Fabricators of frames, trailers and steel furniture need a robot arm for arc welding that reaches round a large fixture from one place on the floor. They want a six-axis industrial arm that carries the torch and works beside clamps and finished seams. The torch cable must follow every movement without hanging where a clamp can catch it.

The arm works two shifts a day in spatter and grinding dust, at 0 to 40 °C. Its control cabinet stands apart and plugs in at the foot. Welding current and gas also enter at the foot, and are taken off above the first swivelling joint. Processes and suppliers are open.

| Need | Target or limit |
|---|---|
| Payload at the tool face | 10 kg |
| Reach, first axis to wrist centre | 2,010 mm |
| Load moments, axes 4, 5, 6 | 20, 20, 11 N m |
| Speeds, axes 1 to 6 | 160, 160, 170, 280, 220, 480 °/s |
| Least travel, axes 1 to 6 | ±150°, 220°, 200°, ±170°, 210°, ±180° |
| Repeatability | ±0.1 mm |
| Mass of the arm | 330 kg at most |
| Size across the wrist joint | 250 mm wide, 140 mm high at most |
| Torch cable | up to 45 mm thick |
| Welding supply | 350 A, gas hose 8 mm |
| Floor fixing | four M16 on a 340 mm square |
| Torch mount | 82 mm pilot, six M4 on a 68 mm circle, 6 mm pin |
| Safety | ISO 10218-1 |
| Volume | 1,000 a year |
| Factory cost, without cabinet | €9,000 at most |

## Design

**1. From reach and payload to joint loads**

The links are 190 mm from axis 1 to axis 2, 780 mm to axis 3, and 1,020 mm along the forearm with a 200 mm offset. Stretched, they reach 190 + 780 + √(1,020² + 200²) = 2,009 mm.

A 20 N m moment with 10 kg puts the load 204 mm from axis 5. The tool face is at 95 mm, so the torch's centre of mass may lie 109 mm beyond it.

One kilogram at the wrist centre costs axis 2 9.81 × 1.82 = 18 N m. That governs the materials and where the motors go.

**2. A plain serial arm**

A parallel link would move the 7.2 kg elbow motor to the shoulder. It saves 7.2 × 9.81 × 0.78 = 55 N m, 5% of axis 2's rating, and adds a rod, a crank and two bearings. I put the motor on the elbow.

The lower arm stands on one side only. The cycloidal reducers have their own main bearings, so a fork with second bearings is not needed.

**3. Keeping the torch cable out of the fixture**

An outside cable needs slack for 340° of roll and 210° of bend, and that slack hangs beside the work. I lead it through a 50 mm bore on axis 4, between the forearm's beams, and through the wrist.

A motor in line with axis 4 would block this way. Motor and strain wave unit therefore lie beside the barrel, 1.5 × (70 + 84) / 2 = 115.5 mm off. A 70-tooth pinion drives an 84-tooth wheel round the cable, 120:1 in all. The pinion is two discs, turned against each other to leave 0.03 mm of play.

**4. A wrist within 250 mm**

A 200 W motor with brake is 104 mm long. One outside each wrist reducer would make the joint more than 350 mm wide. I put both motors at the forearm's root, 351 and 423 mm behind axis 5, with a toothed belt in each beam. The joint is then 218 mm wide and about 122 mm high.

Nested tubes with bevel gears would also fit, but need a large bearing for every tube. The cost limit decides for belts.

Axis 6 passes axis 5 through a 39-tooth spur gear, an 18-tooth idler and a 50-tooth crown wheel. An eccentric pin sets the first mesh and a shim the second.

**5. Drives against loads**

Link masses are estimates, still to be weighed: lower arm 61 kg, elbow 31, forearm 21, wrist 4.

| Axis | Needed, N m | Reducer at the axis, N m | Motor × ratio, before losses, N m |
|---|---|---|---|
| 2 | 1,040 | 1,078 | 11.5 × 111 = 1,277 |
| 3 | 350 | 412 | 4.8 × 105 = 504 |
| 4 | 20 | 87 × 84/70 = 104 | 1.27 × 120 = 152 |
| 5 | 30.2 | 40 | 0.64 × 113 = 72 |
| 6 | 11 | 21 × 50/39 = 27 | 0.64 × 54.5 = 35 |

- Axis 2, stretched level, with the payload's centre 204 mm from axis 5: 9.81 × (10 × 2.02 + 4 × 1.82 + 21 × 1.55 + 31 × 0.88 + 61 × 0.31).
- Axis 3: the same without the lower arm, each lever 0.78 m shorter.
- Axis 4: the load alone; the forearm's own weight off the axis adds a few N m.
- Axis 5: 20 of its own, 11 × 39/50 = 8.6 from axis 6's train, and 1.6 from the wrist's weight.
- Axis 1 turns about 180 kg m² of links and load. Its 980 N m gives 5.4 rad/s², so full speed takes about 0.5 s.

The roll bearing, 90 × 130 × 16, carries a tilting moment of about 210 N m at rest. That is 2 × 210 / 0.11 = 3.8 kN on its rollers, plus 0.3 kN of weight, against a rating of 31.4 kN.

**6. Iron below, aluminium beyond the elbow**

Base, turret and lower arm are ductile iron. An aluminium lower arm of the same shape would bend about 2.4 times as far. Elbow, neck, forearm and wrist are A356-T6, because their weight acts on long levers.

All are sand castings. The hollow rooms need cores, and 1,000 sets a year do not repay large dies. The process asks for draft, rounded corners and 3 mm of stock on main machined faces.

**7. The other pieces**

- The elbow's cable cover and both forearm covers are cast in A356. Sheet covers and most flat plates are laser cut; rings, tubes and caps are turned.
- Axis 4's gears are 42CrMo4, hobbed and not quenched afterwards, so they stay true.
- Axis 6's small gears carry about 700 MPa of contact stress, so they are case-hardened 16MnCr5.
- Bought: six servos with brakes and absolute encoders, six reducers, bearings, seals, belts and connectors. Axes 1 to 3 share the 130 mm motor frame, axes 4 to 6 the 60 mm frame.

**8. Lines through turning joints**

Reducer 1 is hollow. Its motor stands beside it, and a tube with a 62 mm bore carries power, signals, welding current and gas. A coaxial motor would force these lines into an outside loop. They twist over at least 590 mm: 165° / 0.59 m = 280° a metre, in cable made for 360°.

A 28 mm conduit runs through the lower arm. The wrist motors' four leads take up the roll in a loose coil round the drive tube.

**9. Stops and grease**

Axes 1 to 3 have 20 mm steel pins in polyurethane pads. On axis 1, striker and pad meet at 180° − 2 × asin(14/160) = 170°, beyond the 165° of travel. Gear rooms have lip seals, O-rings or gasket, and plugs for grease. The belt rooms stay dry.

**Order of assembly**

1. Join reducer 1 to the turret, set both on the base, and fit the cable tube.
2. Fit reducer 2, motors 2 and 1, then the lower arm.
3. Coil the wrist motors' leads on the drive tube, build the elbow with drives 3 and 4 on a bench, and bolt it on.
4. Add neck, liner and forearm.
5. Put the wrist between the cheeks, then fit reducer 5, then reducer 6 with its spur gear.
6. Set the idler pin, choose the shim, and fit the tool flange.
7. Fit the wrist motors slid forward, loop the belts on and draw the motors back.
8. Lay the other lines, close the covers, fill with grease and zero at the marks.

**Service**

- The encoder cell changes from outside, through a hatch in the connector plate, with the supply on.
- The base harness comes out at the back with the robot bolted down.
- The idler pin can be reset through a plugged hole in the cheek.

**Check against the brief**

- Payload 10 kg: not yet shown. At rest axis 2 has only 3% in hand, on estimated masses, and its motor's rated torque lifts this load only if reducer 2 is over 1,040 / 1,277 = 81% efficient. So it is tested first; if it falls short, it needs a larger reducer and motor. The reducers' own bearings are still to be checked for tilting, about 1,280 N m on axis 1.
- Reach: 2,009 mm, met as the rounded 2,010 mm.
- Load moments: met, as tabled.
- Speeds: met for each axis alone, and for axes 5 and 6 together, with motors 1 to 3 below 3,000 rpm and 4 to 6 below 6,000. Motor 6 also turns with axis 5. In the adverse direction a 30-tooth pulley like motor 5's would ask 7,890 rpm of it, and hold axis 6 to about 320 °/s; its 40-tooth pulley asks 7,890 × 30/40 = 5,918 rpm. Reducer 6 then takes 5,918 × 40/34 = 6,960 rpm, under the 7,300 that size 17 may reach with grease. A belt of 209 teeth keeps the motor 423 mm behind axis 5. The left cover is fuller than the right, whose form would foul the larger pulley's flange by 1.7 mm. Lifting at full stretch and full speed takes 1,040 × 2.79 = 2.9 kW at axis 2 before losses, so its 3 kW motor can do that only in short moves.
- Travel: met, ±165°, 255°, 225°, ±190°, 235°, ±210°.
- Repeatability: to be tested. Axis 6 has about 4 arc minutes of play at its gears' tightest place, or 0.13 mm at 112 mm from the axis. All axes' play has to be summed at the torch first; too much calls for ground wrist gears, or reducers with less play, whichever adds most.
- Mass: about 285 kg by estimate, met; to be weighed.
- Wrist joint: met, 218 × 122 mm.
- Torch cable: met for thickness, 50 mm clear; how a 45 mm cable bends at the ends of the wrist's travel is to be tested. From the turret to the barrel nothing in the model guides the torch's lines yet; clips on the lower arm must keep them from hanging.
- Welding supply: sockets for 350 A and couplings for 8 mm hose are at the foot and on the turret; the 14 mm cable between them holds about 35 mm² of copper, which bears 350 A for less than half the time. The buyer's duty cycle is still to be asked; a longer one needs a thicker cable. Its heat is to be tested.
- Floor fixing and torch mount: met, with four 18 mm holes on a 340 mm square, and an 82 mm pilot, six M4 on 68 mm and a 6 mm pin hole.
- Spatter, dust, temperature and life in two shifts: to be tested, after the lives of reducers, bearings and belts are worked out.
- ISO 10218-1: missed until the stop pins and seats are sized for a full-speed crash, which the model doesn't have yet; the rest is to be assessed. Every motor has a brake, but axes 4 to 6 have no hard stops and rely on the controller.
- Volume: the processes suit it, but it isn't shown; machining time is to be worked out and foundry capacity is still to be agreed.
- Cost: not costed. Belts, catalogue reducers, shared motor frames and sand castings serve it.

Trade-offs, not all settled:

- The stop pins bend in a full-speed crash and are renewed. Even bent they must stop the fully loaded arm, so before release pins and seats have to be sized for at least 180 × 2.79² / 2 = 700 J on axis 1, plus what the motor's rotor and its torque add, and crash-tested.
- The wrist gears' flanks are not ground after hardening.
- A wire feeder on the elbow's pads and the torch cable in the forearm may together weigh only about 3 kg at full stretch. The buyer has yet to name the feeder; a heavier one needs a larger reducer 2, and perhaps a larger motor.
- The conduit at the elbow has little slack, about 12 mm by estimate. Before release its path over axis 3's whole travel has to be worked out, and the conduit lengthened if it pulls tight.
- The strain wave units' sizes must be checked against the supplier's drawings before ordering.

design.py (build123d, millimetres) builds the pieces and their assembly, and ends with product, the parts list, where each made piece names the folder of its shop programs. Its other words: bodies: what moves as one, the first standing still; joins: how the copies of a body hold; joints: a tree, each at 0 in the pose drawn; couples: gears, screws, belts and cables; cables: drawn only; order: each copy with the way it comes from, and how far; show: about six seconds of the product at work; stands: false if it is held, hung or bolted down; mounted: what a wall, door or bench holds; in_place: wound, tied or threaded where it sits; carries: the load of its use; yearly: how many are made in a year; spec: the ratings, loads, sizes and flows of such a product; drives: what moves each axis; tools: tool points with their payload; unit: two parts of one bought reducer or screw. Part 1 of 5:

FILE: design.py
"""Six-axis hollow-wrist arc welding arm: 10 kg payload, 2010 mm reach."""

import math
from bisect import bisect
from collections import namedtuple
from functools import cache
from itertools import accumulate

from build123d import *


# ---------------------------------------------------------------- axes
SHOULDER_X, SHOULDER_Z = 190, 505  # axis 2 from axis 1 and the floor
ARM_LENGTH = 780  # axis 2 to axis 3
ELBOW_OFFSET = 200  # axis 3 to axis 4
FOREARM_LENGTH = 1020  # axis 3 to the wrist centre, along axis 4
TOOL_X = 95  # wrist centre to the tool face
ARM_LEAN, FOREARM_RISE, WRIST_BEND = 15, 25, 95

X, Y, Z = Vector(1, 0, 0), Vector(0, 1, 0), Vector(0, 0, 1)
ORIGIN = Vector(0, 0, 0)
SHOULDER = Vector(SHOULDER_X, 0, SHOULDER_Z)  # in the floor's frame
ARM_TOP = Vector(0, 0, ARM_LENGTH)  # in the lower arm's frame: origin on axis 2, z along the arm
ELBOW = Vector(0, 0, -ELBOW_OFFSET)  # in the forearm's frame: x is axis 4
WRIST = Vector(FOREARM_LENGTH, 0, 0)  # in the forearm's frame; the wrist's own has x along axis 6

FLOOR = Location()
ARM = Pos(SHOULDER) * Rot(0, -ARM_LEAN, 0)
FORE = ARM * Pos(ARM_TOP) * Rot(0, ARM_LEAN - FOREARM_RISE, 0) * Pos(-ELBOW)
HAND = FORE * Pos(WRIST) * Rot(0, WRIST_BEND, 0)

# ---------------------------------------------------------------- modelling tools
SIDE = Plane((0, 0, 0), X, -Y)  # sketches in x and z; heights run toward -y
END = Plane((0, 0, 0), Y, X)  # sketches in y and z; heights run toward +x
STOCK = 3  # machining stock on sand castings


def tangents(circles, grow=0.0):
    """A closed outline, anticlockwise, as a belt round circles (u, v, r); r < 0 is a hollow. For each: centre, radius, where the belt arrives and leaves."""
    discs = [(Vector(u, v), r + grow) for u, v, r in circles]
    runs = []
    for (a, ra), (b, rb) in zip(discs, discs[1:] + discs[:1]):
        turn = math.atan2((b - a).Y, (b - a).X) - math.acos((ra - rb) / (b - a).length)
        out = Vector(math.cos(turn), math.sin(turn))
        runs.append((a + out * ra, b + out * rb))
    return [(centre, r, runs[k - 1][1], runs[k][0]) for k, (centre, r) in enumerate(discs)]


def outline(circles, grow=0.0):
    corners, edges = tangents(circles, grow), []
    for (centre, r, arrive, leave), following in zip(corners, corners[1:] + corners[:1]):
        edges += [Edge.make_tangent_arc(arrive, Z.cross(arrive - centre) * r, leave), Edge.make_line(leave, following[2])]
    return Wire(edges)


def oblong(u0, u1, v0, v1, r):
    return [(u0 + r, v0 + r, r), (u1 - r, v0 + r, r), (u1 - r, v1 - r, r), (u0 + r, v1 - r, r)]


def pillow(plane, circles, levels, smooth=False):
    """An outline lofted through levels (height, grow): drafted pads, crowned beams and domed covers."""
    return Solid.make_loft([plane.offset(h) * outline(circles, grow) for h, grow in levels], ruled=not smooth)


def slab(plane, circles, h0, h1, grow=0.0):
    return Solid.extrude(Face(plane.offset(h0) * outline(circles, grow)), plane.z_dir * (h1 - h0))


def tapered(x0, x1, reach):
    """Between two faces across x that lean in from y = 0, to x0 and x1 at y = reach."""
    lean = reach * math.tan(math.radians(1.1))
    return pillow(SIDE, oblong(x0 - lean, x1 + lean, -400, 400, 5), [(-reach, -lean), (0, 0), (reach, -lean)])


def facing(at, axis):
    return Plane(Vector(at), x_dir=Y if abs(Vector(axis).X) > 0.9 else X, z_dir=axis)


def turned(at, axis, profile):
    """A profile of (radius, height) or (radius, height, corner radius) revolved about an axis."""
    face = Face(Wire.make_polygon([(p[0], 0, p[1]) for p in profile]))
    for r, h, corner in (p for p in profile if len(p) == 3):
        face = face.fillet_2d(corner, [face.vertices().sort_by_distance((r, 0, h))[0]])
    return facing(at, axis) * Solid.revolve(face, 360, Axis.Z)


def rod(at, axis, d, h0, h1, d1=None):
    return turned(at, axis, [(0, h0), (d / 2, h0), ((d1 or d) / 2, h1), (0, h1)])


def block(x0, x1, y0, y1, z0, z1):
    return Solid.make_box(x1 - x0, y1 - y0, z1 - z0, Plane((x0, y0, z0)))


def polar(centre, axis, radius, angle):
    plane = facing(centre, axis)
    return plane.origin + (plane.x_dir * math.cos(math.radians(angle)) + plane.y_dir * math.sin(math.radians(angle))) * radius


def circle(centre, axis, pcd, count, start=0.0):
    return [polar(centre, axis, pcd / 2, start + 360 * k / count) for k in range(count)]


def cut(*solids):
    add(list(solids), mode=Mode.SUBTRACT)


def section(x, y0, y1, z0, z1, n, mid, slope, side):
    """The outline across X at x: y0 to y1 wide at height mid, z0 to z1 high. n: 2 an ellipse, 3 full, 6 nearly square; (above, below) if they differ. Both halves lean in from mid by slope, the draft."""
    y, half, edges = (y0 + y1) / 2, (y1 - y0) / 2, []
    for high, power in zip((z1 - mid, z0 - mid), n if isinstance(n, tuple) else (n, n)):
        if abs(high) < 1e-6:
            edges.append(Edge.make_line((x, y1, mid), (x, y0, mid)))
            continue
        lean = min(slope * abs(high), 0.6 * half)
        turns = [k * math.pi / 400 for k in range(401)]
        rise = [abs(math.sin(t)) ** (2 / power) if 0 < k < 400 else 0 for k, t in enumerate(turns)]
        fine = [Vector(x, y + (half - lean * r) * math.copysign(abs(math.cos(t)) ** (2 / power), math.cos(t)), mid + high * r) for t, r in zip(turns, rise)]
        run = [0, *accumulate((b - a).length for a, b in zip(fine, fine[1:]))]
        spots = [(bisect(run, s := run[-1] * k / 12) - 1, s) for k in range(1, 12)]
        points = [fine[0], *(fine[i] + (fine[i + 1] - fine[i]) * ((s - run[i]) / (run[i + 1] - run[i])) for i, s in spots), fine[-1]]
        ways = [Vector(0, -lean, way * high).normalized() * (run[-1] / 12) for way in (1, -1)]
        edges.append(Edge.make_spline(points, ways, parameters=list(range(13)), scale=False))
    return Wire([edges[side < 0], Edge.make_line((x, y0, mid), (x, y1, mid))] if side else edges)


def rounded(s, depth, how):
    """Rows that close the end s over depth: a "dome", a barrel about "y" or "z" (which narrows at its tip, for draft), or "flat" with an edge of that radius."""
    x, y0, y1, z0, z1, n, mid = s
    y, out = (y0 + y1) / 2, []
    for f in (0.12, 0.2, 0.3, 0.4, 0.5, 0.6, 0.7, 0.8, 0.87, 0.93, 0.97, 0.99, 1):
        fy, fz = {"dome": (f, f), "y": (1, f), "z": (f, 1 - (1 - f) ** 4 * 1.3), "flat": (1, 1)}[how]
        edge = abs(depth) * (1 - f) * (how == "flat")
        out.append((x + depth * (1 - math.sqrt(1 - f * f)), y + (y0 - y) * fy + edge, y + (y1 - y) * fy - edge, mid + (z0 - mid) * fz + edge, mid + (z1 - mid) * fz - edge, n, mid))
    return out


def even(rows):
    """Rows at even steps, on curves that pass through the given ones and never overshoot them: a loft through uneven sections bulges."""
    flat = [(*r[:5], *(r[5] if isinstance(r[5], tuple) else (r[5], r[5])), r[6]) for r in rows]
    steps = [math.hypot(b[0] - a[0], max(abs(v - u) for u, v in zip(a[1:5], b[1:5]))) for a, b in zip(flat, flat[1:])]
    rates = [[(v - u) / h for u, v in zip(a, b)] for a, b, h in zip(flat, flat[1:], steps)]
    slopes = [rates[0], *([2 * p * q / (p + q) if p * q > 0 else 0 for p, q in zip(a, b)] for a, b in zip(rates, rates[1:])), rates[-1]]
    out, count = [], min(max(round(sum(steps) / 15), 20), 40)
    for i in range(count):
        s, k = i * sum(steps) / (count - 1), 0
        while k < len(steps) - 1 and s > steps[k]:
            s, k = s - steps[k], k + 1
        t, h = s / steps[k], steps[k]
        r = [(1 + 2 * t) * (1 - t) ** 2 * a + t * (1 - t) ** 2 * h * p + t * t * (3 - 2 * t) * b + t * t * (t - 1) * h * q for a, b, p, q in zip(flat[k], flat[k + 1], slopes[k], slopes[k + 1])]
        out.append((*r[:5], (r[5], r[6]), r[7]))
    return out


def laid(rows, wall, start, end, past):
    rows = [(*r[:5], r[5] if len(r) > 5 else 2.5, r[6] if len(r) > 6 else (r[3] + r[4]) / 2) for r in rows]
    if wall:
        slope = lambda k, i: (rows[min(k + 1, len(rows) - 1)][i] - rows[max(k - 1, 0)][i]) / (rows[min(k + 1, len(rows) - 1)][0] - rows[max(k - 1, 0)][0])
        rows = [(r[0], *(r[i] + wall * math.hypot(1, slope(k, i)) * (1 if i % 2 else -1) for i in range(1, 5)), *r[5:]) for k, r in enumerate(rows)]
    for way, how in ((1, start), (-1, end)):
        first, rest = (rows[0], rows[1:]) if way > 0 else (rows[-1], rows[-2::-1])
        first = (first[0] + way * (wall if how else -past * bool(wall)), *first[1:])
        rows = ((rounded(first, way * max(how[0] - wall, 1), how[1]) if how else [first]) + rest)[::way]
    return even(rows)


def body(rows, wall=0.0, start=None, end=None, side=0, past=1.0, draft=1.5, at=Plane.XY):
    """A smooth solid along X through rows (x, y0, y1, z0, z1, n, mid); n and mid may be left off; mid = z0 (a flat bottom) is for solid bodies with square or dome ends only.
    start, end: (depth, "dome", "y", "z" or "flat") closes that end inside the first or last x, round or with an edge radius, and the next row lies further in than depth; None cuts it square and leaves it open.
    With wall: the room inside, which runs past an open end. side: 1 or -1 gives only what lies above or below mid; a room then reaches 1 past it, so that a half shell is the one less the other. at: where X, Y and Z lie."""
    rows = [(*r[:6], r[6] - side * bool(wall)) for r in laid(rows, wall, start, end, past)]
    near = [(rows[max(k - 1, 0)], rows[min(k + 1, len(rows) - 1)]) for k in range(len(rows))]
    steep = [min(math.hypot(1, max(abs(b[1] - a[1]), abs(b[2] - a[2])) / (b[0] - a[0])), 4) for a, b in near]
    return Solid.make_loft([at * section(*r, math.tan(math.radians(draft)) * s, side) for r, s in zip(rows, steep)])


# ---------------------------------------------------------------- machined features and screws
# ISO metric threads: pitch, clearance hole, ISO 4762 head, hexagon key
METRIC = {3: (0.5, 3.4, 5.5, 2.5), 4: (0.7, 4.5, 7, 3), 5: (0.8, 5.5, 8.5, 4), 6: (1, 6.6, 10, 5), 8: (1.25, 9, 13, 6), 10: (1.5, 11, 16, 8), 12: (1.75, 13.5, 18, 10), 14: (2, 15.5, 21, 12)}
POINT = math.tan(math.radians(20))  # of a 140 degree drill

# Spots lie on the face that the feature enters; axis points out of that face.
Bolts = namedtuple("Bolts", "spots axis size length grip")  # spots on the tapped piece; grip is what the head clamps
Taps = namedtuple("Taps", "spots axis size pitch depth drilled")
Holes = namedtuple("Holes", "spots axis d depth")
Bore = namedtuple("Bore", "at axis d depth lead", defaults=[0.5])  # lead: its lead-in chamfer
Pocket = namedtuple("Pocket", "plane circles height")  # its floor is the plane
Dowel = namedtuple("Dowel", "spots axis d")  # ISO 8734 or a diamond pin, two diameters long; spots on the piece that it is pressed into
DOWEL_OVER, DOWEL_TIGHT, DOWEL_FREE = 0.01, 0.01, 0.03  # the pin is m6; its hole is reamed under size, the mating one over
# The outputs of reducers 1 to 3 are centred by their seats, so each is clocked by a diamond pin. Its two lands stand across the radius:
# they hold the angle within 0.02, and let the pin's distance from the axis be 0.1 out either way
DIAMOND_UNDER, DIAMOND_LAND, DIAMOND_RELIEF = 0.01, 2, 30  # the head is g6; the width of a land; the angle of the flats beside it
# A pair of lines across each joint meets with the arm upright, the forearm level and the wrist straight. They find the motor's turn, and its encoder the place within that turn
MARK_W, MARK_DEPTH = 2, 1


def carried(bolts, place):
    """A unit's screws in the frame of the link that carries it."""
    return bolts._replace(spots=[place.from_local_coords(p) for p in bolts.spots], axis=place.from_local_coords(bolts.axis) - place.origin)


def taps(bolts, through=0):
    pitch = METRIC[bolts.size][0]
    depth = through + 2 * pitch if through else bolts.length - bolts.grip + 2 * pitch
    return Taps(bolts.spots, bolts.axis, bolts.size, pitch, depth, depth + 2 * pitch)


def port(spots, axis, size, pitch, wall):
    return Taps(spots, axis, size, pitch, wall + 2 * pitch, wall + 4 * pitch)


def heads(bolts):
    return [p + bolts.axis * bolts.grip for p in bolts.spots]


def clearance(bolts):
    return Holes(heads(bolts), bolts.axis, METRIC[bolts.size][1], bolts.grip)


def counterbores(bolts, d, depth):
    return Holes([p + bolts.axis * depth for p in heads(bolts)], bolts.axis, d, depth)


def dowel_hole(dowel):
    return Holes(dowel.spots, dowel.axis, dowel.d - DOWEL_TIGHT, dowel.d + 1)


def dowel_socket(dowel):
    return Holes(dowel.spots, -dowel.axis, dowel.d + DOWEL_FREE, dowel.d + 1)


def zero_mark(centre, axis, toward, r0, r1):
    return Pocket(Plane(centre - axis * MARK_DEPTH, toward, axis), [(r0, 0, MARK_W / 2), (r1, 0, MARK_W / 2)], MARK_DEPTH + 1)


def shapes(feature):
    if isinstance(feature, Taps):
        r, core = feature.size / 2, (feature.size - feature.pitch) / 2
        return [turned(p, feature.axis, [(0, 0), (r, 0), (r, -feature.depth), (core, -feature.depth), (core, -feature.drilled), (0, -feature.drilled - core * POINT)]) for p in feature.spots]
    if isinstance(feature, Holes):
        return [rod(p, feature.axis, feature.d, -feature.depth, 0) for p in feature.spots]
    if isinstance(feature, Pocket):
        return [slab(feature.plane, feature.circles, 0, feature.height)]
    r, lead = feature.d / 2, feature.lead
    return [turned(feature.at, feature.axis, [(0, -feature.depth), (r, -feature.depth), *([(r, -lead)] if lead else []), (r + lead, 0), (0, 0)])]


def machine(*features):
    cut(*(solid for feature in features for solid in shapes(feature)))


def skim(at, axis, d, height=STOCK + 2):
    """A round face cut down to the point given."""
    return Bore(Vector(at) + axis * height, axis, d, height, 0)


def threaded(bolts, depth):
    """Tapped holes of a bought unit."""
    return Holes(bolts.spots, bolts.axis, bolts.size, depth)


def places(bolts, frame):
    return [frame * facing(p, bolts.axis).location for p in heads(bolts)]


def ring(bore, outside, z0, z1):
    return turned(ORIGIN, Z, [(bore / 2, z0), (outside / 2, z0), (outside / 2, z1), (bore / 2, z1)])


def tooth_half(module, count, backlash, r):
    """Half the angle that a 20 degree involute tooth takes up at radius r."""
    pitch, pressure = module * count / 2, math.radians(20)
    involute = lambda a: math.tan(a) - a
    return (math.pi * module / 2 - backlash) / (2 * pitch) + involute(pressure) - involute(math.acos(min(pitch * math.cos(pressure) / r, 1)))


def teeth(module, count, backlash, z0, z1):
    """An involute spur gear of 20 degrees, with a tooth on +x."""
    pitch = module * count / 2
    base, root, tip = pitch * math.cos(math.radians(20)), pitch - 1.25 * module, pitch + module
    half = lambda r: tooth_half(module, count, backlash, r)
    at = lambda r, a: Vector(r * math.cos(a), r * math.sin(a), z0)
    low, step, edges = max(base, root), 2 * math.pi / count, []
    for a in (k * step for k in range(count)):
        for side in (-1, 1):
            edges.append(Edge.make_spline([at(r, a + side * half(r)) for r in (low + (tip - low) * (k / 5) ** 2 for k in range(6))]))
            if low > root:
                edges.append(Edge.make_line(at(root, a + side * half(low)), at(low, a + side * half(low))))
        edges += [Edge.make_three_point_arc(at(tip, a - half(tip)), at(tip, a), at(tip, a + half(tip))),
                  Edge.make_three_point_arc(at(root, a + half(low)), at(root, a + step / 2), at(root, a + step - half(low)))]
    return Solid.extrude(Face(Wire(edges)), (0, 0, z1 - z0))


# ---------------------------------------------------------------- servo motors, with brake and absolute encoder
# Origin on the flange's face, the body toward +z, the plugs toward +x.
Motor = namedtuple("Motor", "square flange pilot pcd length brake cap shaft reach key rotor")
MOTOR_3KW = Motor(130, 14, 110, 145, 148, 44, 38, 22, 55, 8, 68)
MOTOR_1500W = MOTOR_3KW._replace(length=132)
MOTOR_400W = Motor(60, 7, 50, 70, 104, 28, 26, 14, 30, 5, 30)
MOTOR_200W = Motor(60, 7, 50, 70, 80, 28, 24, 11, 30, 4, 30)
FIT = 0.02  # off a spigot that slides into an H7 seat
PILOT_PLAY = 0.15  # off the pilots at the neck's ends, which carry no bearing or gear
SHAFT_SHOULDER = 14  # of the 130 motors, ahead of the flange
MOTOR130_BOLTS = Bolts(circle(ORIGIN, Z, MOTOR_3KW.pcd, 4, 45), Z, 8, 25, MOTOR_3KW.flange)
MOTOR60_BOLTS = Bolts(circle(ORIGIN, Z, MOTOR_200W.pcd, 4, 45), Z, 5, 12, MOTOR_200W.flange)
ORING_CORD, ORING_GROOVE, ORING_DEPTH, MOTOR_ORING = 3, 4, 2.3, 118
PLUG_REACH = 100
LEAD_OUTLET, END_PLUG = (41, 26), (22, 12)  # of the flying leads on the side of the 200 W motors; on the end of the 400 W motor


def plugs(motor):
    """Mouths of the power and the encoder plug of a 130 motor."""
    return Vector(PLUG_REACH, 0, motor.length - 24), Vector(PLUG_REACH - 20, 0, motor.length + 19)


def oring_groove(bore, z0, z1):
    return ring(bore + ORING_CORD - ORING_GROOVE, bore + ORING_CORD + ORING_GROOVE, z0, z1)


def rotor_solid(motor, gap):
    """Shaft, magnet core, brake disc and encoder stub"""
    r, core, back = motor.shaft / 2 + 3 * (motor.square > 100) + gap, motor.rotor / 2 + 5 * gap, motor.length - motor.brake
    z0, z1, disc = 2 * motor.flange - gap, back - motor.flange + gap, back + motor.brake / 2
    return turned(ORIGIN, Z, [(0, -SHAFT_SHOULDER), (r, -SHAFT_SHOULDER), (r, z0), (core, z0), (core, z1), (r, z1), (r, disc - gap), (core, disc - gap), (core, disc + 4 + gap), (4 + gap, disc + 4 + gap),
                              (4 + gap, motor.length + 12 + gap), (0, motor.length + 12 + gap)])


@cache
def motor_case(motor):
    half, pilot, big = motor.square / 2, (motor.pilot - FIT) / 2, motor.square > 100
    bolts = MOTOR130_BOLTS if big else MOTOR60_BOLTS
    with BuildPart() as case:
        with BuildSketch():
            Rectangle(motor.square, motor.square)
            Circle(motor.square * (0.635 if big else 0.66), mode=Mode.INTERSECT)
        extrude(amount=motor.flange)
        with BuildSketch(Plane.XY.offset(motor.flange)):
            RectangleRounded(motor.square - 2 * big, motor.square - 2 * big, half / 5)
            with Locations(*bolts.spots):
                RectangleRounded(half * 0.42, half * 0.42, half / 6, mode=Mode.SUBTRACT)
            with Locations(*(p * 1.2 for p in bolts.spots)):
                Rectangle(half * 0.4, half * 0.4, mode=Mode.SUBTRACT)
            if big:
                with PolarLocations(half, 4), GridLocations(1, 24, 1, 3):
                    Rectangle(8, 9, mode=Mode.SUBTRACT)
        extrude(amount=motor.length - motor.flange)
        add(turned(ORIGIN, Z, [(0, motor.length), (half * (0.72 if big else 0.92), motor.length), (half * (0.7 if big else 0.9), motor.length + motor.cap, 4), (0, motor.length + motor.cap)]))
        add(turned(ORIGIN, Z, [(0, 0), (pilot, 0), (pilot, -half / 13), (pilot - 0.5, -half / 13 - 0.5), (0, -half / 13 - 0.5)]))
        if big:
            for mouth, d in zip(plugs(motor), (34, 22)):
                add(rod(mouth, X, d, -50, 0))
            cut(oring_groove(MOTOR_ORING, 0, ORING_DEPTH))
        elif motor == MOTOR_200W:
            add(block(half - 5, LEAD_OUTLET[0], -9, 9, LEAD_OUTLET[1] - 10, LEAD_OUTLET[1] + 10))
        else:
            add(block(0, END_PLUG[0], -9, 9, motor.length, motor.length + motor.cap + END_PLUG[1]))
        cut(rotor_solid(motor, 0.06))
        machine(clearance(bolts))
    return case.part


def motor_section(motor, z0, z1):
    with BuildPart() as part:
        add(motor_case(motor))
        add(block(-150, 150, -150, 150, z0, z1), mode=Mode.INTERSECT)
    return part.part


def make_stator(motor):
    return motor_section(motor, -10, motor.length - motor.brake)


def make_brake(motor):
    return motor_section(motor, motor.length - motor.brake, motor.length)


def make_encoder(motor):
    return motor_section(motor, motor.length, 250)


def make_rotor(motor):
    r, big = motor.shaft / 2, motor.square > 100
    with BuildPart() as shaft:
        add([turned(ORIGIN, Z, [(0, -motor.reach), (r - 0.5, -motor.reach), (r, 0.5 - motor.reach), (r, 0), (0, 0)]), rotor_solid(motor, 0)])
        add(slab(END, oblong(-motor.key / 2, motor.key / 2, 2 - motor.reach, -SHAFT_SHOULDER - 2 if big else -12, motor.key / 2 - 0.2), r - 3, r + key_height(motor)))
        if big:
            machine(threaded(SHAFT_END, 16))
    return shaft.part


def key_height(motor):
    return 3 if motor.key > 5 else 2


def keyway(motor, z0, z1):
    return block(0, motor.shaft / 2 + key_height(motor) + 0.3, -motor.key / 2, motor.key / 2, z0, z1)


SHAFT_END = Bolts([Z * -MOTOR_3KW.reach], -Z, 6, 16, 4)

# ---------------------------------------------------------------- reducers of axes 1 to 3
Reducer = namedtuple("Reducer", "flange_d flange pilot spigot output_d length bore input_d case output oring dowel drain")  # drain: where the old grease leaves the output
HUB2_SPOTS = [polar(ORIGIN, Z, r, a + b) for a in (90, 210, 330) for r, b in ((72, -17), (72, 0), (72, 17), (50, 0))]
HUB3_SPOTS = [polar(ORIGIN, Z, 52, a + b) for a in (0, 180) for b in (-33, 0, 33)]
REDUCER1 = Reducer(250, 25, 199, 18, 170, 56, 71, 91, Bolts(circle(ORIGIN, Z, 233, 12, 15), Z, 10, 40, 25), Bolts(circle(Z * 56, Z, 140, 9), Z, 12, 45, 26), 187,
                   Dowel([polar(Z * 56, Z, 70, 20)], -Z, 10), polar(Z * 56, Z, 72, -100))
REDUCER2 = Reducer(244, 25, 208, 15, 182, 75, 0, 41, Bolts(circle(ORIGIN, Z, 226, 12, 15), Z, 12, 40, 25), Bolts([p + Z * 75 for p in HUB2_SPOTS], Z, 12, 55, 35), 195,
                   Dowel([polar(Z * 75, Z, 66, 30)], -Z, 10), polar(Z * 75, Z, 66, -90))
REDUCER3 = Reducer(190, 24, 160, 19, 140, 56, 0, 41, Bolts(circle(ORIGIN, Z, 175, 16, 11.25), Z, 8, 40, 24), Bolts([p + Z * 56 for p in HUB3_SPOTS], Z, 14, 40, 23), 147,
                   Dowel([polar(Z * 56, Z, 50, -90)], -Z, 10), polar(Z * 56, Z, 50, 90))
RATIO1, RATIO2, RATIO3, RATIO4, RATIO5, RATIO6 = 36.75, 111, 105, 100, 100, 50  # of the six reducers alone
INPUT_DEPTH = 46  # of the recess for the input gear
TAPPED = 22  # depth of the threads in the outputs
RACE_H, RACE_Z0, RACE_Z1 = 5, 2, 8  # the main bearing between case and output
DRAIN_D, DRAIN_ORING = 8, 14  # grease goes in on the motor's side and leaves through the output


def make_reducer_case(unit):
    inner, pilot, flange = unit.output_d / 2 + 0.1, (unit.pilot - FIT) / 2, unit.flange_d / 2
    with BuildPart() as case:
        add(turned(ORIGIN, Z, [(inner, 0.1 - unit.spigot), (pilot - 0.5, 0.1 - unit.spigot), (pilot, 0.6 - unit.spigot), (pilot, 0), (flange, 0), (flange, unit.flange - 1), (flange - 1, unit.flange),
                               (pilot - 1, unit.flange), (pilot - 1, unit.length - 5), (inner, unit.length - 5)]))
        cut(ring(unit.output_d, unit.output_d + 2 * RACE_H + 0.1, RACE_Z0 - 0.05, RACE_Z1 + 0.05))
        cut(oring_groove(unit.oring, -unit.spigot, ORING_DEPTH - unit.spigot))
        machine(clearance(unit.case))
    return case.part


def make_reducer_output(unit):
    r, back = (unit.output_d - FIT) / 2, 2 - unit.spigot
    with BuildPart() as output:
        add(turned(ORIGIN, Z, [(unit.bore / 2, back), (r, back), (r, unit.length - 0.5), (r - 0.5, unit.length), (unit.bore / 2, unit.length)]))
        add(ring(unit.output_d - 2, unit.output_d + 2 * RACE_H, RACE_Z0, RACE_Z1))
        cut(rod(ORIGIN, Z, unit.input_d, back, back + INPUT_DEPTH))
        machine(threaded(unit.output, TAPPED), dowel_socket(unit.dowel))
        with Locations(unit.drain):
            cut(rod(ORIGIN, Z, DRAIN_D, back - unit.length, 0), oring_groove(DRAIN_ORING, -ORING_DEPTH, 0))
    return output.part


INPUT_END = Bolts(SHAFT_END.spots, -Z, 6, 16, 5)


def make_input_gear():
    """Of reducers 2 and 3, in the motor's frame."""
    with BuildPart() as gear:
        add(rod(ORIGIN, Z, REDUCER2.input_d - 1, -MOTOR_3KW.reach - 12, -SHAFT_SHOULDER))
        machine(Bore(Z * -SHAFT_SHOULDER, Z, MOTOR_3KW.shaft, MOTOR_3KW.reach - SHAFT_SHOULDER + 1), clearance(INPUT_END), counterbores(INPUT_END, 11, 7))
        cut(keyway(MOTOR_3KW, -MOTOR_3KW.reach, 0))
    return gear.part


# ---------------------------------------------------------------- reducers of axes 4 to 6
# Housed strain wave units with their own crossed roller bearing, greased for life. Outline, screws and ratings are those of the 2UH units of sizes 17, 20 and 25:
# 79 x 45, 93 x 45.5 and 107 x 52. Origin on the flange's seat, the input toward +z
# reach: to the output's face; spigot: behind the flange; end: of the wave generator's hub; tapped: depth of the output's threads
Wave = namedtuple("Wave", "cup flange_d flange pilot reach nose_d nose output_d centring spigot_d spigot hub_d hub end bore key tapped case output")
CAP_RIM = 4  # of the input caps, under the wrist units' case screws
WAVE17 = Wave(43.2, 79, 8, 63, 29, 49.5, 4, 38, 10, 48, 2, 18, 20.7, 16, 10, 3, 10, Bolts(circle(ORIGIN, Z, 71, 8, 22.5), Z, 4, 20, 8 + CAP_RIM), Bolts(circle(Z * -29, Z, 27, 6), -Z, 5, 20, 12))
WAVE20 = Wave(50.8, 93, 10, 72, 28, 58, 5, 45, 14, 56, 3, 21, 21.5, 17.5, 10, 3, 9, Bolts(circle(ORIGIN, Z, 82, 8, 22.5), Z, 5, 25, 10 + CAP_RIM), Bolts(circle(Z * -28, Z, 32, 8, 22.5), -Z, 6, 16, 7))
WAVE25 = Wave(63.5, 107, 10, 86, 36, 73, 5, 58, 20, 67, 3, 26, 21.6, 16, 14, 5, 12, Bolts(circle(Z * 10, Z, 96, 10, 18), -Z, 5, 20, 10), Bolts(circle(Z * -36, Z, 42, 8), -Z, 8, 25, 15))
OUTPUT_PROUD, CENTRING_L, CUP_WALL = 1.1, 3, 1  # of the output, past the nose; of the spigots that centre on it
HUB_SCREW, HUB_SCREW_L = Vector(0, WAVE25.bore / 2, WAVE25.end - 3.5), 6  # the tip of the set screw in the size 25 hub


def wave_race(unit, play):
    z = OUTPUT_PROUD - unit.reach
    return ring(unit.output_d - 2, unit.output_d + 5 + 2 * play, z + 1.5 - play, z + 4.5 + play)


def make_wave_case(unit):
    front, floor, back = OUTPUT_PROUD - unit.reach, unit.tapped + 0.9 - unit.reach, unit.flange + unit.spigot
    bore, cup, pilot, spigot = unit.output_d / 2 + 0.1, unit.cup / 2 + 0.1, (unit.pilot - FIT) / 2, (unit.spigot_d - FIT) / 2
    with BuildPart() as case:
        add(turned(ORIGIN, Z, [(bore, front), (unit.nose_d / 2, front), (unit.nose_d / 2, front + unit.nose), (pilot - 1, front + unit.nose), (pilot, front + unit.nose + 1), (pilot, 0), (unit.flange_d / 2, 0),
                               (unit.flange_d / 2, unit.flange), (spigot, unit.flange), (spigot, back - 0.4), (spigot - 0.4, back), (cup, back), (cup, floor), (bore, floor)]))
        cut(wave_race(unit, 0.05))
        machine(clearance(unit.case))
    return case.part


def make_wave_output(unit):
    r, cup, floor = (unit.output_d - FIT) / 2, unit.cup / 2, unit.tapped + 1 - unit.reach
    with BuildPart() as output:
        add(turned(ORIGIN, Z, [(0, -unit.reach), (r, -unit.reach), (r, floor), (cup, floor), (cup, unit.flange), (cup - CUP_WALL, unit.flange), (cup - CUP_WALL, floor + 2), (0, floor + 2)]))
        add(wave_race(unit, 0))
        machine(Bore(Z * -unit.reach, -Z, unit.centring, CENTRING_L + 1), threaded(unit.output, unit.tapped))
    return output.part


def make_wave_generator(unit):
    with BuildPart() as generator:
        add([ring(unit.bore, unit.hub_d, unit.end - unit.hub, unit.end), ring(unit.bore, unit.cup - 2 * CUP_WALL - 0.2, unit.flange - 9, unit.flange - 1)])
        cut(block(0, unit.bore / 2 + unit.key * 0.46, -unit.key / 2, unit.key / 2, unit.end - unit.hub, unit.end))
        if unit is WAVE25:
            cut(rod(HUB_SCREW, Y, 4, -1, unit.hub_d))
    return generator.part


# ---------------------------------------------------------------- HTD 5M belts and pulleys
BELT_PITCH, BELT_W, BELT_BACK, BELT_LAND = 5, 9, 1.1, 0.57
GROOVE_W, GROOVE_DEPTH = 3.2, 2.2
PULLEY_HUB, PULLEY_FACE, PULLEY_START = 7, 10.5, 12  # start: from the motor's flange
PULLEY_MID = PULLEY_START + PULLEY_HUB + 1 + PULLEY_FACE / 2
# Motor 6 also turns with axis 5: with 30 teeth it would need 7890 rpm, with 40 it needs 5918
WRIST_PULLEYS, INPUT_PULLEY = (30, 40), 34  # teeth, on motors 5 and 6 and on their reducers
BELT5_TEETH, BELT6_TEETH = 176, 209
SET_SCREW_L = 8
SET_SCREW_FOOT = Vector(0, MOTOR_200W.shaft / 2, PULLEY_START + PULLEY_HUB / 2)


def pitch_r(count):
    return count * BELT_PITCH / (2 * math.pi)


def grooves(count, z0, z1, turn=0.0):
    foot = pitch_r(count) - BELT_LAND - GROOVE_DEPTH + GROOVE_W / 2
    with BuildSketch(Plane.XY.offset(z0)) as gaps:
        with PolarLocations(foot + 2, count, 180 / count + turn):
            SlotCenterToCenter(4, GROOVE_W)
    return [Solid.extrude(face, (0, 0, z1 - z0)) for face in gaps.sketch.faces()]


def make_pulley(count, motor, turn=0.0):
    r, z = pitch_r(count) - BELT_LAND, PULLEY_START + PULLEY_HUB
    with BuildPart() as pulley:
        add(turned(ORIGIN, Z, [(motor.shaft / 2, PULLEY_START), (r - 4, PULLEY_START), (r - 4, z), (r + 2.6, z), (r + 2.6, z + 1), (r, z + 1), (r, z + 1 + PULLEY_FACE), (r + 2.6, z + 1 + PULLEY_FACE),
                               (r + 2.6, z + 2 + PULLEY_FACE), (motor.shaft / 2, z + 2 + PULLEY_FACE)]))
        cut(*grooves(count, z + 1, z + 1 + PULLEY_FACE, turn))
        cut(keyway(motor, 0, 40), rod(SET_SCREW_FOOT, Y, 4, -1, r))
    return pulley.part


def make_belt(count, first, second, span):
    """Round pulleys of first and second teeth, at the origin and at x = span."""
    r1, r2 = pitch_r(first), pitch_r(second)
    lean = math.asin((r1 - r2) / span)
    run, wrap = span * math.cos(lean), r2 * (math.pi - 2 * lean)

    def along(s, h):
        if s < run:
            return (r1 + h) * math.sin(lean) + s * math.cos(lean), (r1 + h) * math.cos(lean) - s * math.sin(lean)
        if s < run + wrap:
            t = math.pi / 2 - lean - (s - run) / r2
            return span + (r2 + h) * math.cos(t), (r2 + h) * math.sin(t)
        if s < 2 * run + wrap:
            return span + (r2 + h) * math.sin(lean) - (s - run - wrap) * math.cos(lean), -(r2 + h) * math.cos(lean) - (s - run - wrap) * math.sin(lean)
        t = lean - math.pi / 2 - (s - 2 * run - wrap) / r1
        return (r1 + h) * math.cos(t), (r1 + h) * math.sin(t)

    tooth = [(-1.6, -BELT_LAND), (-0.7, -BELT_LAND - 1.9), (0.7, -BELT_LAND - 1.9), (1.6, -BELT_LAND)]
    inside = Wire.make_polygon([along(k * BELT_PITCH - r1 * lean + u, h) for k in range(count) for u, h in tooth])
    with BuildPart() as belt:
        extrude(Face(outline([(0, 0, r1), (span, 0, r2)], BELT_BACK), [inside]), amount=BELT_W, dir=Z)
    return belt.part


# ---------------------------------------------------------------- standard parts
BEARING_6816, BEARING_6809, BEARING_3806 = (80, 100, 10), (45, 58, 7), (30, 42, 10)  # bore, outside, width
CROSSED_ROLLER, ROLL_BEARING, TUBE_SEAL, SLIM_SEAL = (70, 100, 13), (90, 130, 16), (70, 90, 10), (55, 63, 5)
# A stop is a headed pin in a polyurethane bush, pressed into a reamed hole; a plain pin or a cast lug strikes it
# The pins are tough, not hard: they bear the drives' peak torque (at most 420 MPa), and in a crash at full speed they are meant to bend before their seats give, and to be renewed. Pins and seats still have to be sized for that crash.
STOP_D, STOP_HOLE, STOP_DEPTH, STOP_HEAD_D, STOP_HEAD = 20.01, 19.97, 32, 23, 3
PAD_D, PAD_H, STRIKER_L = 36, 19, 68
WASHERS = {5: (9, 1), 6: (11, 1.6), 8: (15, 1.6)}  # ISO 10673 type S: outside, thickness
PLUG_THREAD, GLAND_THREAD, LEAD_GLAND_THREAD = (10, 1), (32, 1.5), (25, 1.5)
GLAND_L, LEAD_GLAND_L, TAPER_PLUG_L = 26, 20, 8
CONDUIT_D = 28


@cache
def make_screw(size, length):
    """ISO 4762."""
    head, key = METRIC[size][2:]
    with BuildPart() as screw:
        add(turned(ORIGIN, Z, [(0, -length), (size * 0.4, -length), (size / 2, size / 10 - length), (size / 2, 0), (head / 2, 0), (head / 2, size * 0.9), (head / 2 - size / 10, size), (0, size)]))
        with BuildSketch(Plane.XY.offset(size)):
            RegularPolygon(key / 2, 6, major_radius=False)
        extrude(amount=-0.55 * size, mode=Mode.SUBTRACT)
    return screw.part


@cache
def make_washer_screw(size, length):
    """ISO 10644: a socket cap screw with a captive washer, whose underside is the origin."""
    outside, thickness = WASHERS[size]
    with BuildPart() as screw:
        add([Pos(Z * thickness) * make_screw(size, length), rod(ORIGIN, Z, outside, 0, thickness)])
    return screw.part


SUNK_HEAD = 2.24  # across the head of ISO 10642, in diameters


@cache
def make_sunk_screw(size, length):
    """ISO 10642; the origin is on top of the head."""
    head = SUNK_HEAD * size / 2
    with BuildPart() as screw:
        add(turned(ORIGIN, Z, [(0, -length), (size * 0.4, -length), (size / 2, size / 10 - length), (size / 2, size / 2 - head), (head, 0), (0, 0)]))
        with BuildSketch():
            RegularPolygon(0.3 * size, 6, major_radius=False)
        extrude(amount=-0.46 * size, mode=Mode.SUBTRACT)
    return screw.part


def make_set_screw(size, length):
    """ISO 4026, and the taper plug DIN 906."""
    with BuildPart() as screw:
        add(turned(ORIGIN, Z, [(0, -length), (size / 2 - 0.5, -length), (size / 2, 0.5 - length), (size / 2, 0), (0, 0)]))
        with BuildSketch():
            RegularPolygon(size / 4, 6, major_radius=False)
        extrude(amount=0.1 - size / 2, mode=Mode.SUBTRACT)
    return screw.part


def make_race(bearing, outer):
    bore, outside, width = bearing
    middle = bore + (outside - bore) * (0.5 if bearing in (CROSSED_ROLLER, ROLL_BEARING) else 0.38)  # a ball bearing's seals go with its outer ring
    with BuildPart() as race:
        add(ring(middle + 0.1, outside, 0, width) if outer else ring(bore, middle - 0.1, 0, width))
    return race.part


NEEDLE_BEARING_BORE = 8  # shaft diameter, inside the needles
NEEDLE_BEARING_OD = 12  # outside diameter, once pressed in
NEEDLE_BEARING_L = 10  # width
NEEDLE_BEARING_NEEDLE = 1.5  # needle diameter
NEEDLE_BEARING_N = 15  # needles
NEEDLE_BEARING_WALL = 0.5  # cup wall


def make_needle_bearing_cup():
    with BuildPart() as cup:
        Cylinder(NEEDLE_BEARING_OD / 2, NEEDLE_BEARING_L)
        fillet(cup.edges().filter_by(GeomType.CIRCLE), 0.8 * NEEDLE_BEARING_WALL)  # drawn and rolled over
        Cylinder(NEEDLE_BEARING_OD / 2 - NEEDLE_BEARING_WALL, NEEDLE_BEARING_L - 2 * NEEDLE_BEARING_WALL, mode=Mode.SUBTRACT)
        Cylinder(NEEDLE_BEARING_BORE / 2 + 0.2 * NEEDLE_BEARING_NEEDLE, NEEDLE_BEARING_L, mode=Mode.SUBTRACT)  # the lips keep the cage in
    return Pos(0, 0, NEEDLE_BEARING_L / 2) * cup.part


def make_needle_bearing_needles():
    middle, room = (NEEDLE_BEARING_BORE + NEEDLE_BEARING_NEEDLE) / 2, NEEDLE_BEARING_L - 2 * NEEDLE_BEARING_WALL
    with BuildPart() as needles:
        Cylinder(middle + 0.25 * NEEDLE_BEARING_NEEDLE, room - 0.2)  # the cage
        Cylinder(middle - 0.2 * NEEDLE_BEARING_NEEDLE, room, mode=Mode.SUBTRACT)
        with PolarLocations(middle, NEEDLE_BEARING_N):
            Cylinder(NEEDLE_BEARING_NEEDLE / 2 - 0.01, room - 0.4 * NEEDLE_BEARING_NEEDLE - 0.6)
    return Pos(0, 0, NEEDLE_BEARING_L / 2) * needles.part


def make_sleeve(bore, outside, length):
    with BuildPart() as sleeve:
        add(ring(bore, outside, 0, length))
    return sleeve.part


def make_shaft_seal(bore, outside, width):
    """Open toward +z, where the grease is; lip and rubber jacket are drawn unstrained."""
    lip, jacket, wall = bore / 2 - 0.3, outside / 2 + 0.1, width / 5
    with BuildPart() as seal:
        add(turned(ORIGIN, Z, [(lip + wall, 0), (jacket, 0), (jacket, width), (jacket - wall, width), (jacket - wall, wall), (lip + 2 * wall, wall), (lip + 2 * wall, 4 * wall), (lip, 4 * wall), (lip, 3 * wall)]))
    return seal.part


def make_oring(bore, cord=ORING_CORD):
    with BuildPart() as oring:
        Torus((bore + cord) / 2, cord / 2)
    return oring.part


STOP_PROFILE = [(0, -STOP_DEPTH), (STOP_D / 2 - 1, -STOP_DEPTH), (STOP_D / 2, 1 - STOP_DEPTH), (STOP_D / 2, PAD_H), (STOP_HEAD_D / 2, PAD_H), (STOP_HEAD_D / 2, PAD_H + STOP_HEAD), (0, PAD_H + STOP_HEAD)]


def make_stop_pin():
    with BuildPart() as pin:
        add(turned(ORIGIN, Z, STOP_PROFILE))
    return pin.part


STRIKER_PROFILE = [(0, 0), (STOP_D / 2 - 1, 0), (STOP_D / 2, 1), (STOP_D / 2, STRIKER_L), (0, STRIKER_L)]


def make_striker():
    with BuildPart() as pin:
        add(turned(ORIGIN, Z, STRIKER_PROFILE))
    return pin.part


def stop_holes(spots, axis, depth=STOP_DEPTH):
    return Holes(spots, axis, STOP_HOLE, depth + 1)


def make_plug(size, head, height):
    """DIN 908, and the blanking plug."""
    with BuildPart() as plug:
        add(turned(ORIGIN, Z, [(0, -8), (size / 2, -8), (size / 2, 0), (head / 2, 0), (head / 2, height, 1), (0, height)]))
        with BuildSketch(Plane.XY.offset(height)):
            RegularPolygon(size / 4, 6, major_radius=False)
        extrude(amount=-5, mode=Mode.SUBTRACT)
    return plug.part


def make_gland(size, bore, length):
    with BuildPart() as gland:
        add(turned(ORIGIN, Z, [(0, -8), (size / 2, -8), (size / 2, 0), (size / 2 + 2, 0), (size / 2 + 2, length, 3), (0, length)]))
        with BuildSketch():
            RegularPolygon(size / 2 + 2.5, 6, major_radius=False)
        extrude(amount=6)
        cut(rod(ORIGIN, Z, bore, -8, length))
    return gland.part


def make_bulkhead(size, head, height, bore=0):
    """A panel socket for the welding cable or, with a bore, the gas hose."""
    with BuildPart() as socket:
        add(turned(ORIGIN, Z, [(bore / 2, -16), (size / 2, -16), (size / 2, 0), (head / 2, 0), (head / 2, 6), (head / 2 - 3, 6), (head / 2 - 3, height, 1.5), (size / 4, height), (size / 4, 2), (bore / 2, 2)]))
    return socket.part


def make_panel_nut(size):
    with BuildPart() as nut:
        with BuildSketch():
            RegularPolygon(size * 0.65, 6, major_radius=False)
            Circle(size / 2, mode=Mode.SUBTRACT)
        extrude(amount=5)
    return nut.part


def make_eye_bolt():
    """DIN 580 M12."""
    with BuildPart() as eye:
        add(turned(ORIGIN, Z, [(0, -20.5), (6, -20.5), (6, 0), (15, 0), (15, 4), (9, 10), (0, 10)]))
        with Locations((0, 0, 26)):
            Torus(21, 6, rotation=(90, 0, 0))
    return eye.part


# ---------------------------------------------------------------- base
FOOT, FOOT_T, FOOT_R, ANCHOR_PITCH = 410, 21, 20, 340
DRUM_D, DRUM_TOP, DRUM_WALL = 394, 168, 11
BOX_X, BOX_STEP_X, BOX_Y, BOX_NECK_Y, BOX_TOP, BOX_BLEND = -272, -205, 176, 125, 160, 6
BOX = [(BOX_X - STOCK + 8, -BOX_Y + 8, 8), (BOX_STEP_X - 10, -BOX_Y + 10, 10), (BOX_STEP_X + 14, -BOX_NECK_Y - 14, -14), (-120, -BOX_NECK_Y + 10, 10),
       (-120, BOX_NECK_Y - 10, 10), (BOX_STEP_X + 14, BOX_NECK_Y + 14, -14), (BOX_STEP_X - 10, BOX_Y - 10, 10), (BOX_X - STOCK + 8, BOX_Y - 8, 8)]
BOX_ROOM = [(BOX_X + 20, -BOX_Y + 16, 9), (BOX_STEP_X - 16, -BOX_Y + 16, 9), (BOX_STEP_X + 14, -BOX_NECK_Y - 14, -21), (-120, -BOX_NECK_Y + 16, 9),
            (-120, BOX_NECK_Y - 16, 9), (BOX_STEP_X + 14, BOX_NECK_Y + 14, -21), (BOX_STEP_X - 16, BOX_Y - 16, 9), (BOX_X + 20, BOX_Y - 16, 9)]
RIM_Z = 172  # the turret's underside
DRIVE1 = facing(Z * RIM_Z, -Z)
CARRIER_Z = RIM_Z - REDUCER1.length
CARRIER1_BOLTS, CARRIER1_DOWEL = carried(REDUCER1.output, DRIVE1), carried(REDUCER1.dowel, DRIVE1)
FLOOR_Z0, FLOOR_Z1, HUB1_D = 96, 110, 186  # the floor that carries reducer 1
HUB1_Z = CARRIER_Z - CARRIER1_BOLTS.grip
STOP1_R, STOP1_Z = 160, 140
TUBE_D, TUBE_BORE, TUBE_FLANGE_D, TUBE_FLANGE, TUBE_TOP = 70, 62, 98, 6, 270
TUBE_BOLTS = Bolts(circle(Z * HUB1_Z, Z, 86, 4, 45), -Z, 5, 16, TUBE_FLANGE)
PANEL_T, PANEL_Z = 5, 91  # the connector plate
PANEL = oblong(-165, 165, PANEL_Z - 62, PANEL_Z + 62, 6)
PANEL_BOLTS = Bolts([Vector(BOX_X, y, PANEL_Z + z) for y in (-155, 0, 155) for z in (-55, 55)], -X, 5, 12, PANEL_T)
BOX_WINDOW = oblong(-144, 144, PANEL_Z - 48, PANEL_Z + 48, 10)
DRUM_WINDOW = oblong(-110, 110, FOOT_T + 12, FLOOR_Z0 - 6, 12)  # from the box into the drum; its cast edges stand clear of the harness clamp's screws

ANCHORS = Holes(circle(ORIGIN, Z, ANCHOR_PITCH * math.sqrt(2), 4, 45), -Z, 18, FOOT_T)  # for M16
ANCHOR_SEATS = Holes([p + Z * (FOOT_T + 1) for p in ANCHORS.spots], Z, 32, 3)
FOOT_DOWELS = Holes([Vector(ANCHOR_PITCH / 2 + 15, y, 0) for y in (-125, 125)], -Z, 10, FOOT_T)
HUB1_UNDERSIDE = skim(Z * HUB1_Z, -Z, HUB1_D + 8)
HUB1_TOP = skim(Z * (CARRIER_Z + 3), Z, HUB1_D + 8)
CARRIER_SEAT = Bore(Z * (CARRIER_Z + 3), Z, REDUCER1.output_d, 3)
TUBE_SEAT = Bore(Z * HUB1_Z, -Z, REDUCER1.bore, CARRIER1_BOLTS.grip)
STOP1_SEAT = skim((-STOP1_R, 0, STOP1_Z), Z, 48)
STOP1_HOLE = stop_holes([Vector(-STOP1_R, 0, STOP1_Z)], Z)
BASE_MARK = zero_mark(Z * DRUM_TOP, Z, X, DRUM_D / 2 - DRUM_WALL - 2, DRUM_D / 2 + 1)
# The old grease of axis 1 goes down through the carrier, and out along a rib to a plug in the drum's far side
DRAIN1, DRAIN1_Z, DRAIN1_RIB_D = DRIVE1.from_local_coords(REDUCER1.drain), (FLOOR_Z0 + FLOOR_Z1) / 2, 24
DRAIN1_R, DRAIN1_WAY = math.hypot(DRAIN1.X, DRAIN1.Y), Vector(DRAIN1.X, DRAIN1.Y).normalized()
DRAIN1_HOLE = Holes([DRAIN1], Z, DRAIN_D, CARRIER_Z - DRAIN1_Z + 2)
DRAIN1_THREAD = (14, 1.5)
DRAIN1_PORT = port([DRAIN1_WAY * (DRUM_D / 2 + 2) + Z * DRAIN1_Z], DRAIN1_WAY, *DRAIN1_THREAD, 13)
DRAIN1_BORE = Holes(DRAIN1_PORT.spots, DRAIN1_WAY, DRAIN1_THREAD[0] - DRAIN1_THREAD[1], DRUM_D / 2 + 3 - DRAIN1_R)


def drain_rib():
    return rod(Z * DRAIN1_Z, DRAIN1_WAY, DRAIN1_RIB_D, DRAIN1_R, DRUM_D / 2 - 4)


@cache
def base_skin():
    inner = DRUM_D / 2 - DRUM_WALL
    with BuildPart() as skin:
        add(pillow(Plane.XY, oblong(-FOOT / 2, FOOT / 2, -FOOT / 2, FOOT / 2, FOOT_R), [(-STOCK, -0.7), (FOOT_T, 0)]))
        add(turned(ORIGIN, Z, [(0, 10), (FOOT / 2 - 1.5, 10), (FOOT / 2 - 1.5, FOOT_T), (DRUM_D / 2 + 2, FOOT_T, 4), (DRUM_D / 2 - 1.5, DRUM_TOP + STOCK), (0, DRUM_TOP + STOCK)]))
        add(pillow(Plane.XY, BOX, [(FOOT_T, 3), (BOX_TOP - 4, 0), (BOX_TOP, -4)]))
        fillet([edge for edge in skin.edges(Select.NEW) if edge.center().Z > FOOT_T + 10], BOX_BLEND)
        cut(turned(ORIGIN, Z, [(0, CARRIER_Z + 3 + STOCK), (HUB1_D / 2 - 1, CARRIER_Z + 3 + STOCK), (HUB1_D / 2, FLOOR_Z1, 4), (inner - 2, FLOOR_Z1, 6), (inner, DRUM_TOP + 5), (0, DRUM_TOP + 5)]))
        add(pillow(Plane.XY, [(-STOP1_R, 0, 22), (4 - inner, 12, 10), (4 - inner, -12, 10)], [(FLOOR_Z0, 1), (STOP1_Z + STOCK, -0.5)]))
        add(drain_rib())
    return skin.part


def base_rooms():
    inner = DRUM_D / 2 - DRUM_WALL
    with BuildPart() as rooms:
        add(pillow(Plane.XY, BOX_ROOM, [(FOOT_T + 10, -4), (FOOT_T + 14, 0), (BOX_TOP - 14, -2), (BOX_TOP - 10, -6)]))
        cut(rod(ORIGIN, Z, DRUM_D, 0, DRUM_TOP))
        add(turned(ORIGIN, Z, [(0, -40), (inner - 21, -40), (inner - 20, FOOT_T), (inner, FOOT_T, 6), (inner - 1, FLOOR_Z0, 8), (HUB1_D / 2, FLOOR_Z0, 4), (HUB1_D / 2 - 1, HUB1_Z - STOCK),
                               (TUBE_D / 2 - STOCK, HUB1_Z - STOCK), (TUBE_D / 2 - STOCK - 1.5, CARRIER_Z + 30), (0, CARRIER_Z + 30)]))
        cut(drain_rib())
        add(slab(END, BOX_WINDOW, BOX_X - 40, BOX_X + 20))
        add(slab(END, DRUM_WINDOW, BOX_STEP_X - 20, -120))
    return rooms.part


def make_base():
    with BuildPart() as base:
        add(base_skin())
        cut(base_rooms())
        cut(block(-300, 300, -300, 300, -10, 0), block(-300, 300, -300, 300, DRUM_TOP, 200), block(-300, BOX_X, -300, 300, 0, DRUM_TOP))
        machine(HUB1_UNDERSIDE, HUB1_TOP, STOP1_SEAT, ANCHOR_SEATS)
        machine(CARRIER_SEAT, TUBE_SEAT, ANCHORS, FOOT_DOWELS, clearance(CARRIER1_BOLTS), taps(TUBE_BOLTS), taps(PANEL_BOLTS), STOP1_HOLE)
        machine(dowel_hole(CARRIER1_DOWEL), DRAIN1_PORT, BASE_MARK)
        r, depth = DRAIN1_BORE.d / 2, DRAIN1_BORE.depth
        cut(turned(DRAIN1_BORE.spots[0], DRAIN1_WAY, [(0, 0), (r, 0), (r, -depth), (0, -depth - 0.6 * r)]))  # with the point of a 118 degree drill
        machine(DRAIN1_HOLE)
    return base.part


TUBE_LENGTH = TUBE_TOP - HUB1_Z

TUBE_FOOT_D, TUBE_FOOT_L = REDUCER1.bore - 0.05, 48  # in the base and the reducer's carrier
TUBE_ORING, TUBE_GROOVE_D, TUBE_GROOVE_W, TUBE_GROOVE_Z = (67, 2), 68, 2.7, 38  # keeps the grease of axis 1 in
TUBE_FLANGE_BOLTS = TUBE_BOLTS._replace(spots=[p - Z * HUB1_Z for p in TUBE_BOLTS.spots])
TUBE_PROFILE = [(TUBE_BORE / 2, -TUBE_FLANGE), (TUBE_FLANGE_D / 2, -TUBE_FLANGE), (TUBE_FLANGE_D / 2, 0), (TUBE_FOOT_D / 2, 0), (TUBE_FOOT_D / 2, TUBE_FOOT_L), (TUBE_D / 2 - 0.01, TUBE_FOOT_L + 2),
                (TUBE_D / 2 - 0.01, TUBE_LENGTH - 5), (TUBE_D / 2 - 2, TUBE_LENGTH), (TUBE_BORE / 2, TUBE_LENGTH)]


def make_cable_tube():
    with BuildPart() as tube:
        add(turned(ORIGIN, Z, TUBE_PROFILE))
        cut(ring(TUBE_GROOVE_D, TUBE_FLANGE_D, TUBE_GROOVE_Z, TUBE_GROOVE_Z + TUBE_GROOVE_W))
        machine(clearance(TUBE_FLANGE_BOLTS))
    return tube.part


# Power, signals, welding current and gas: place in the tube, diameter, y in the harness clamp and y in the turret's entry frame
Trunk = namedtuple("Trunk", "spot d base_y turret_y")
TRUNKS = [Trunk((10, 12), 18, 0, 20), Trunk((-12, -2), 10, -26, -6), Trunk((10, -16), 14, -91, -50), Trunk((-12, 17), 8, 70, -32)]
BUSH_BORE, BUSH_LIP, BUSH_L = 57, 6, 12  # rounds each mouth of the tube


def make_tube_bush():
    r, shank = BUSH_BORE / 2, TUBE_BORE / 2 + 0.04
    with BuildPart() as bush:
        add(turned(ORIGIN, Z, [(r, -BUSH_L, 1), (shank - 0.5, -BUSH_L), (shank, 1 - BUSH_L), (shank, 0), (TUBE_D / 2, 0), (TUBE_D / 2, BUSH_LIP, 1), (r, BUSH_LIP, 5)]))
    return bush.part


# The connector plate's own frame: x across the robot, y up, z out of the base
PANEL_PLACE = Plane((BOX_X, 0, 0), -Y, -X)
Socket = namedtuple("Socket", "at pitch cutout")  # its screws' pitch and its cut-out, along x
POWER_SOCKET, SIGNAL_SOCKET = Socket(Vector(28, PANEL_Z - 22, PANEL_T), 130, 108), Socket(Vector(28, PANEL_Z + 26, PANEL_T), 103, 82)  # housings of size 24B and 16B
SOCKETS, SOCKET_ACROSS, SOCKET_CUTOUT = (POWER_SOCKET, SIGNAL_SOCKET), 32, 35
SOCKET_BOLTS = Bolts([s.at + Vector(x * s.pitch / 2, y * SOCKET_ACROSS / 2) for s in SOCKETS for x in (-1, 1) for y in (-1, 1)], Z, 4, 8, 4)
WELD_INLET, GAS_INLET, EARTH = Vector(118, 68, PANEL_T), Vector(-78, 57, PANEL_T), Vector(120, 115, PANEL_T)
WELD_THREAD, GAS_THREAD, GAS_BORE = 20, 14, 5
EARTH_BOLT = Bolts([EARTH], Z, 5, 8, 1)  # long enough for the lug of the site's earth lead
BOARD_W, BOARD_H, BOARD_T, BOARD_HOLE, BOARD_PITCH = 76, 52, 1.6, 3.2, (68, 44)
BOARD_PLUG, HOLDER_PEGS, PEG_HOLE = Vector(24, -12), [(-22.25, 15), (24.23, 3)], 2.64  # pegs of a Keystone 2460 cell holder
# The board is on the back of a hatch, so that the cell is changed with the connector plate in place and the supply on.
HATCH_T, HATCH, HATCH_AT = 2.5, oblong(-50, 50, -36, 36, 5), Vector(-95, 108, PANEL_T)
HATCH_BOLTS = Bolts([HATCH_AT + Vector(x, y) for x in (-45, 45) for y in (-20, 20)], Z, 4, 8, HATCH_T)
BOARD_AT, STANDOFF_D, STANDOFF_L = HATCH_AT + Z * HATCH_T, 4.2, 12
BOARD_SPOTS = [Vector(x * BOARD_PITCH[0] / 2, y * BOARD_PITCH[1] / 2) for x in (-1, 1) for y in (-1, 1)]
BOARD = facing(BOARD_AT - Z * STANDOFF_L, -Z)
BOARD_BOLTS = Bolts([BOARD_AT + p - Z * STANDOFF_L for p in BOARD_SPOTS], -Z, 3, 8, BOARD_T)
# The harness clamp stands on two posts on the back of the plate. It is closed and opened with the plate off, and passes the base's window with it; the trunks follow it once the turret's entry frame is open.
POST_AF, POST_L, POST_STUD, POST_THREAD = 10, 80, 10, 12
HARNESS_CLAMP, HARNESS_CLAMP_T, HARNESS_Z = oblong(-109, 109, 44.5, 79, 3), 16, 66
HARNESS_BOLTS = Bolts([Vector(x, 51, -POST_L) for x in (-102, 102)], -Z, 6, 25, HARNESS_CLAMP_T)
POST_STUDS = Bolts([p + Z * (POST_L + PANEL_T) for p in HARNESS_BOLTS.spots], Z, HARNESS_BOLTS.size, POST_STUD, 0)
PANEL_HOLES = [Holes([PANEL_PLACE.to_local_coords(p) for p in heads(PANEL_BOLTS)], Z, METRIC[5][1], PANEL_T), Holes([WELD_INLET], Z, WELD_THREAD + 0.5, PANEL_T), Holes([GAS_INLET], Z, GAS_THREAD + 0.5, PANEL_T)]
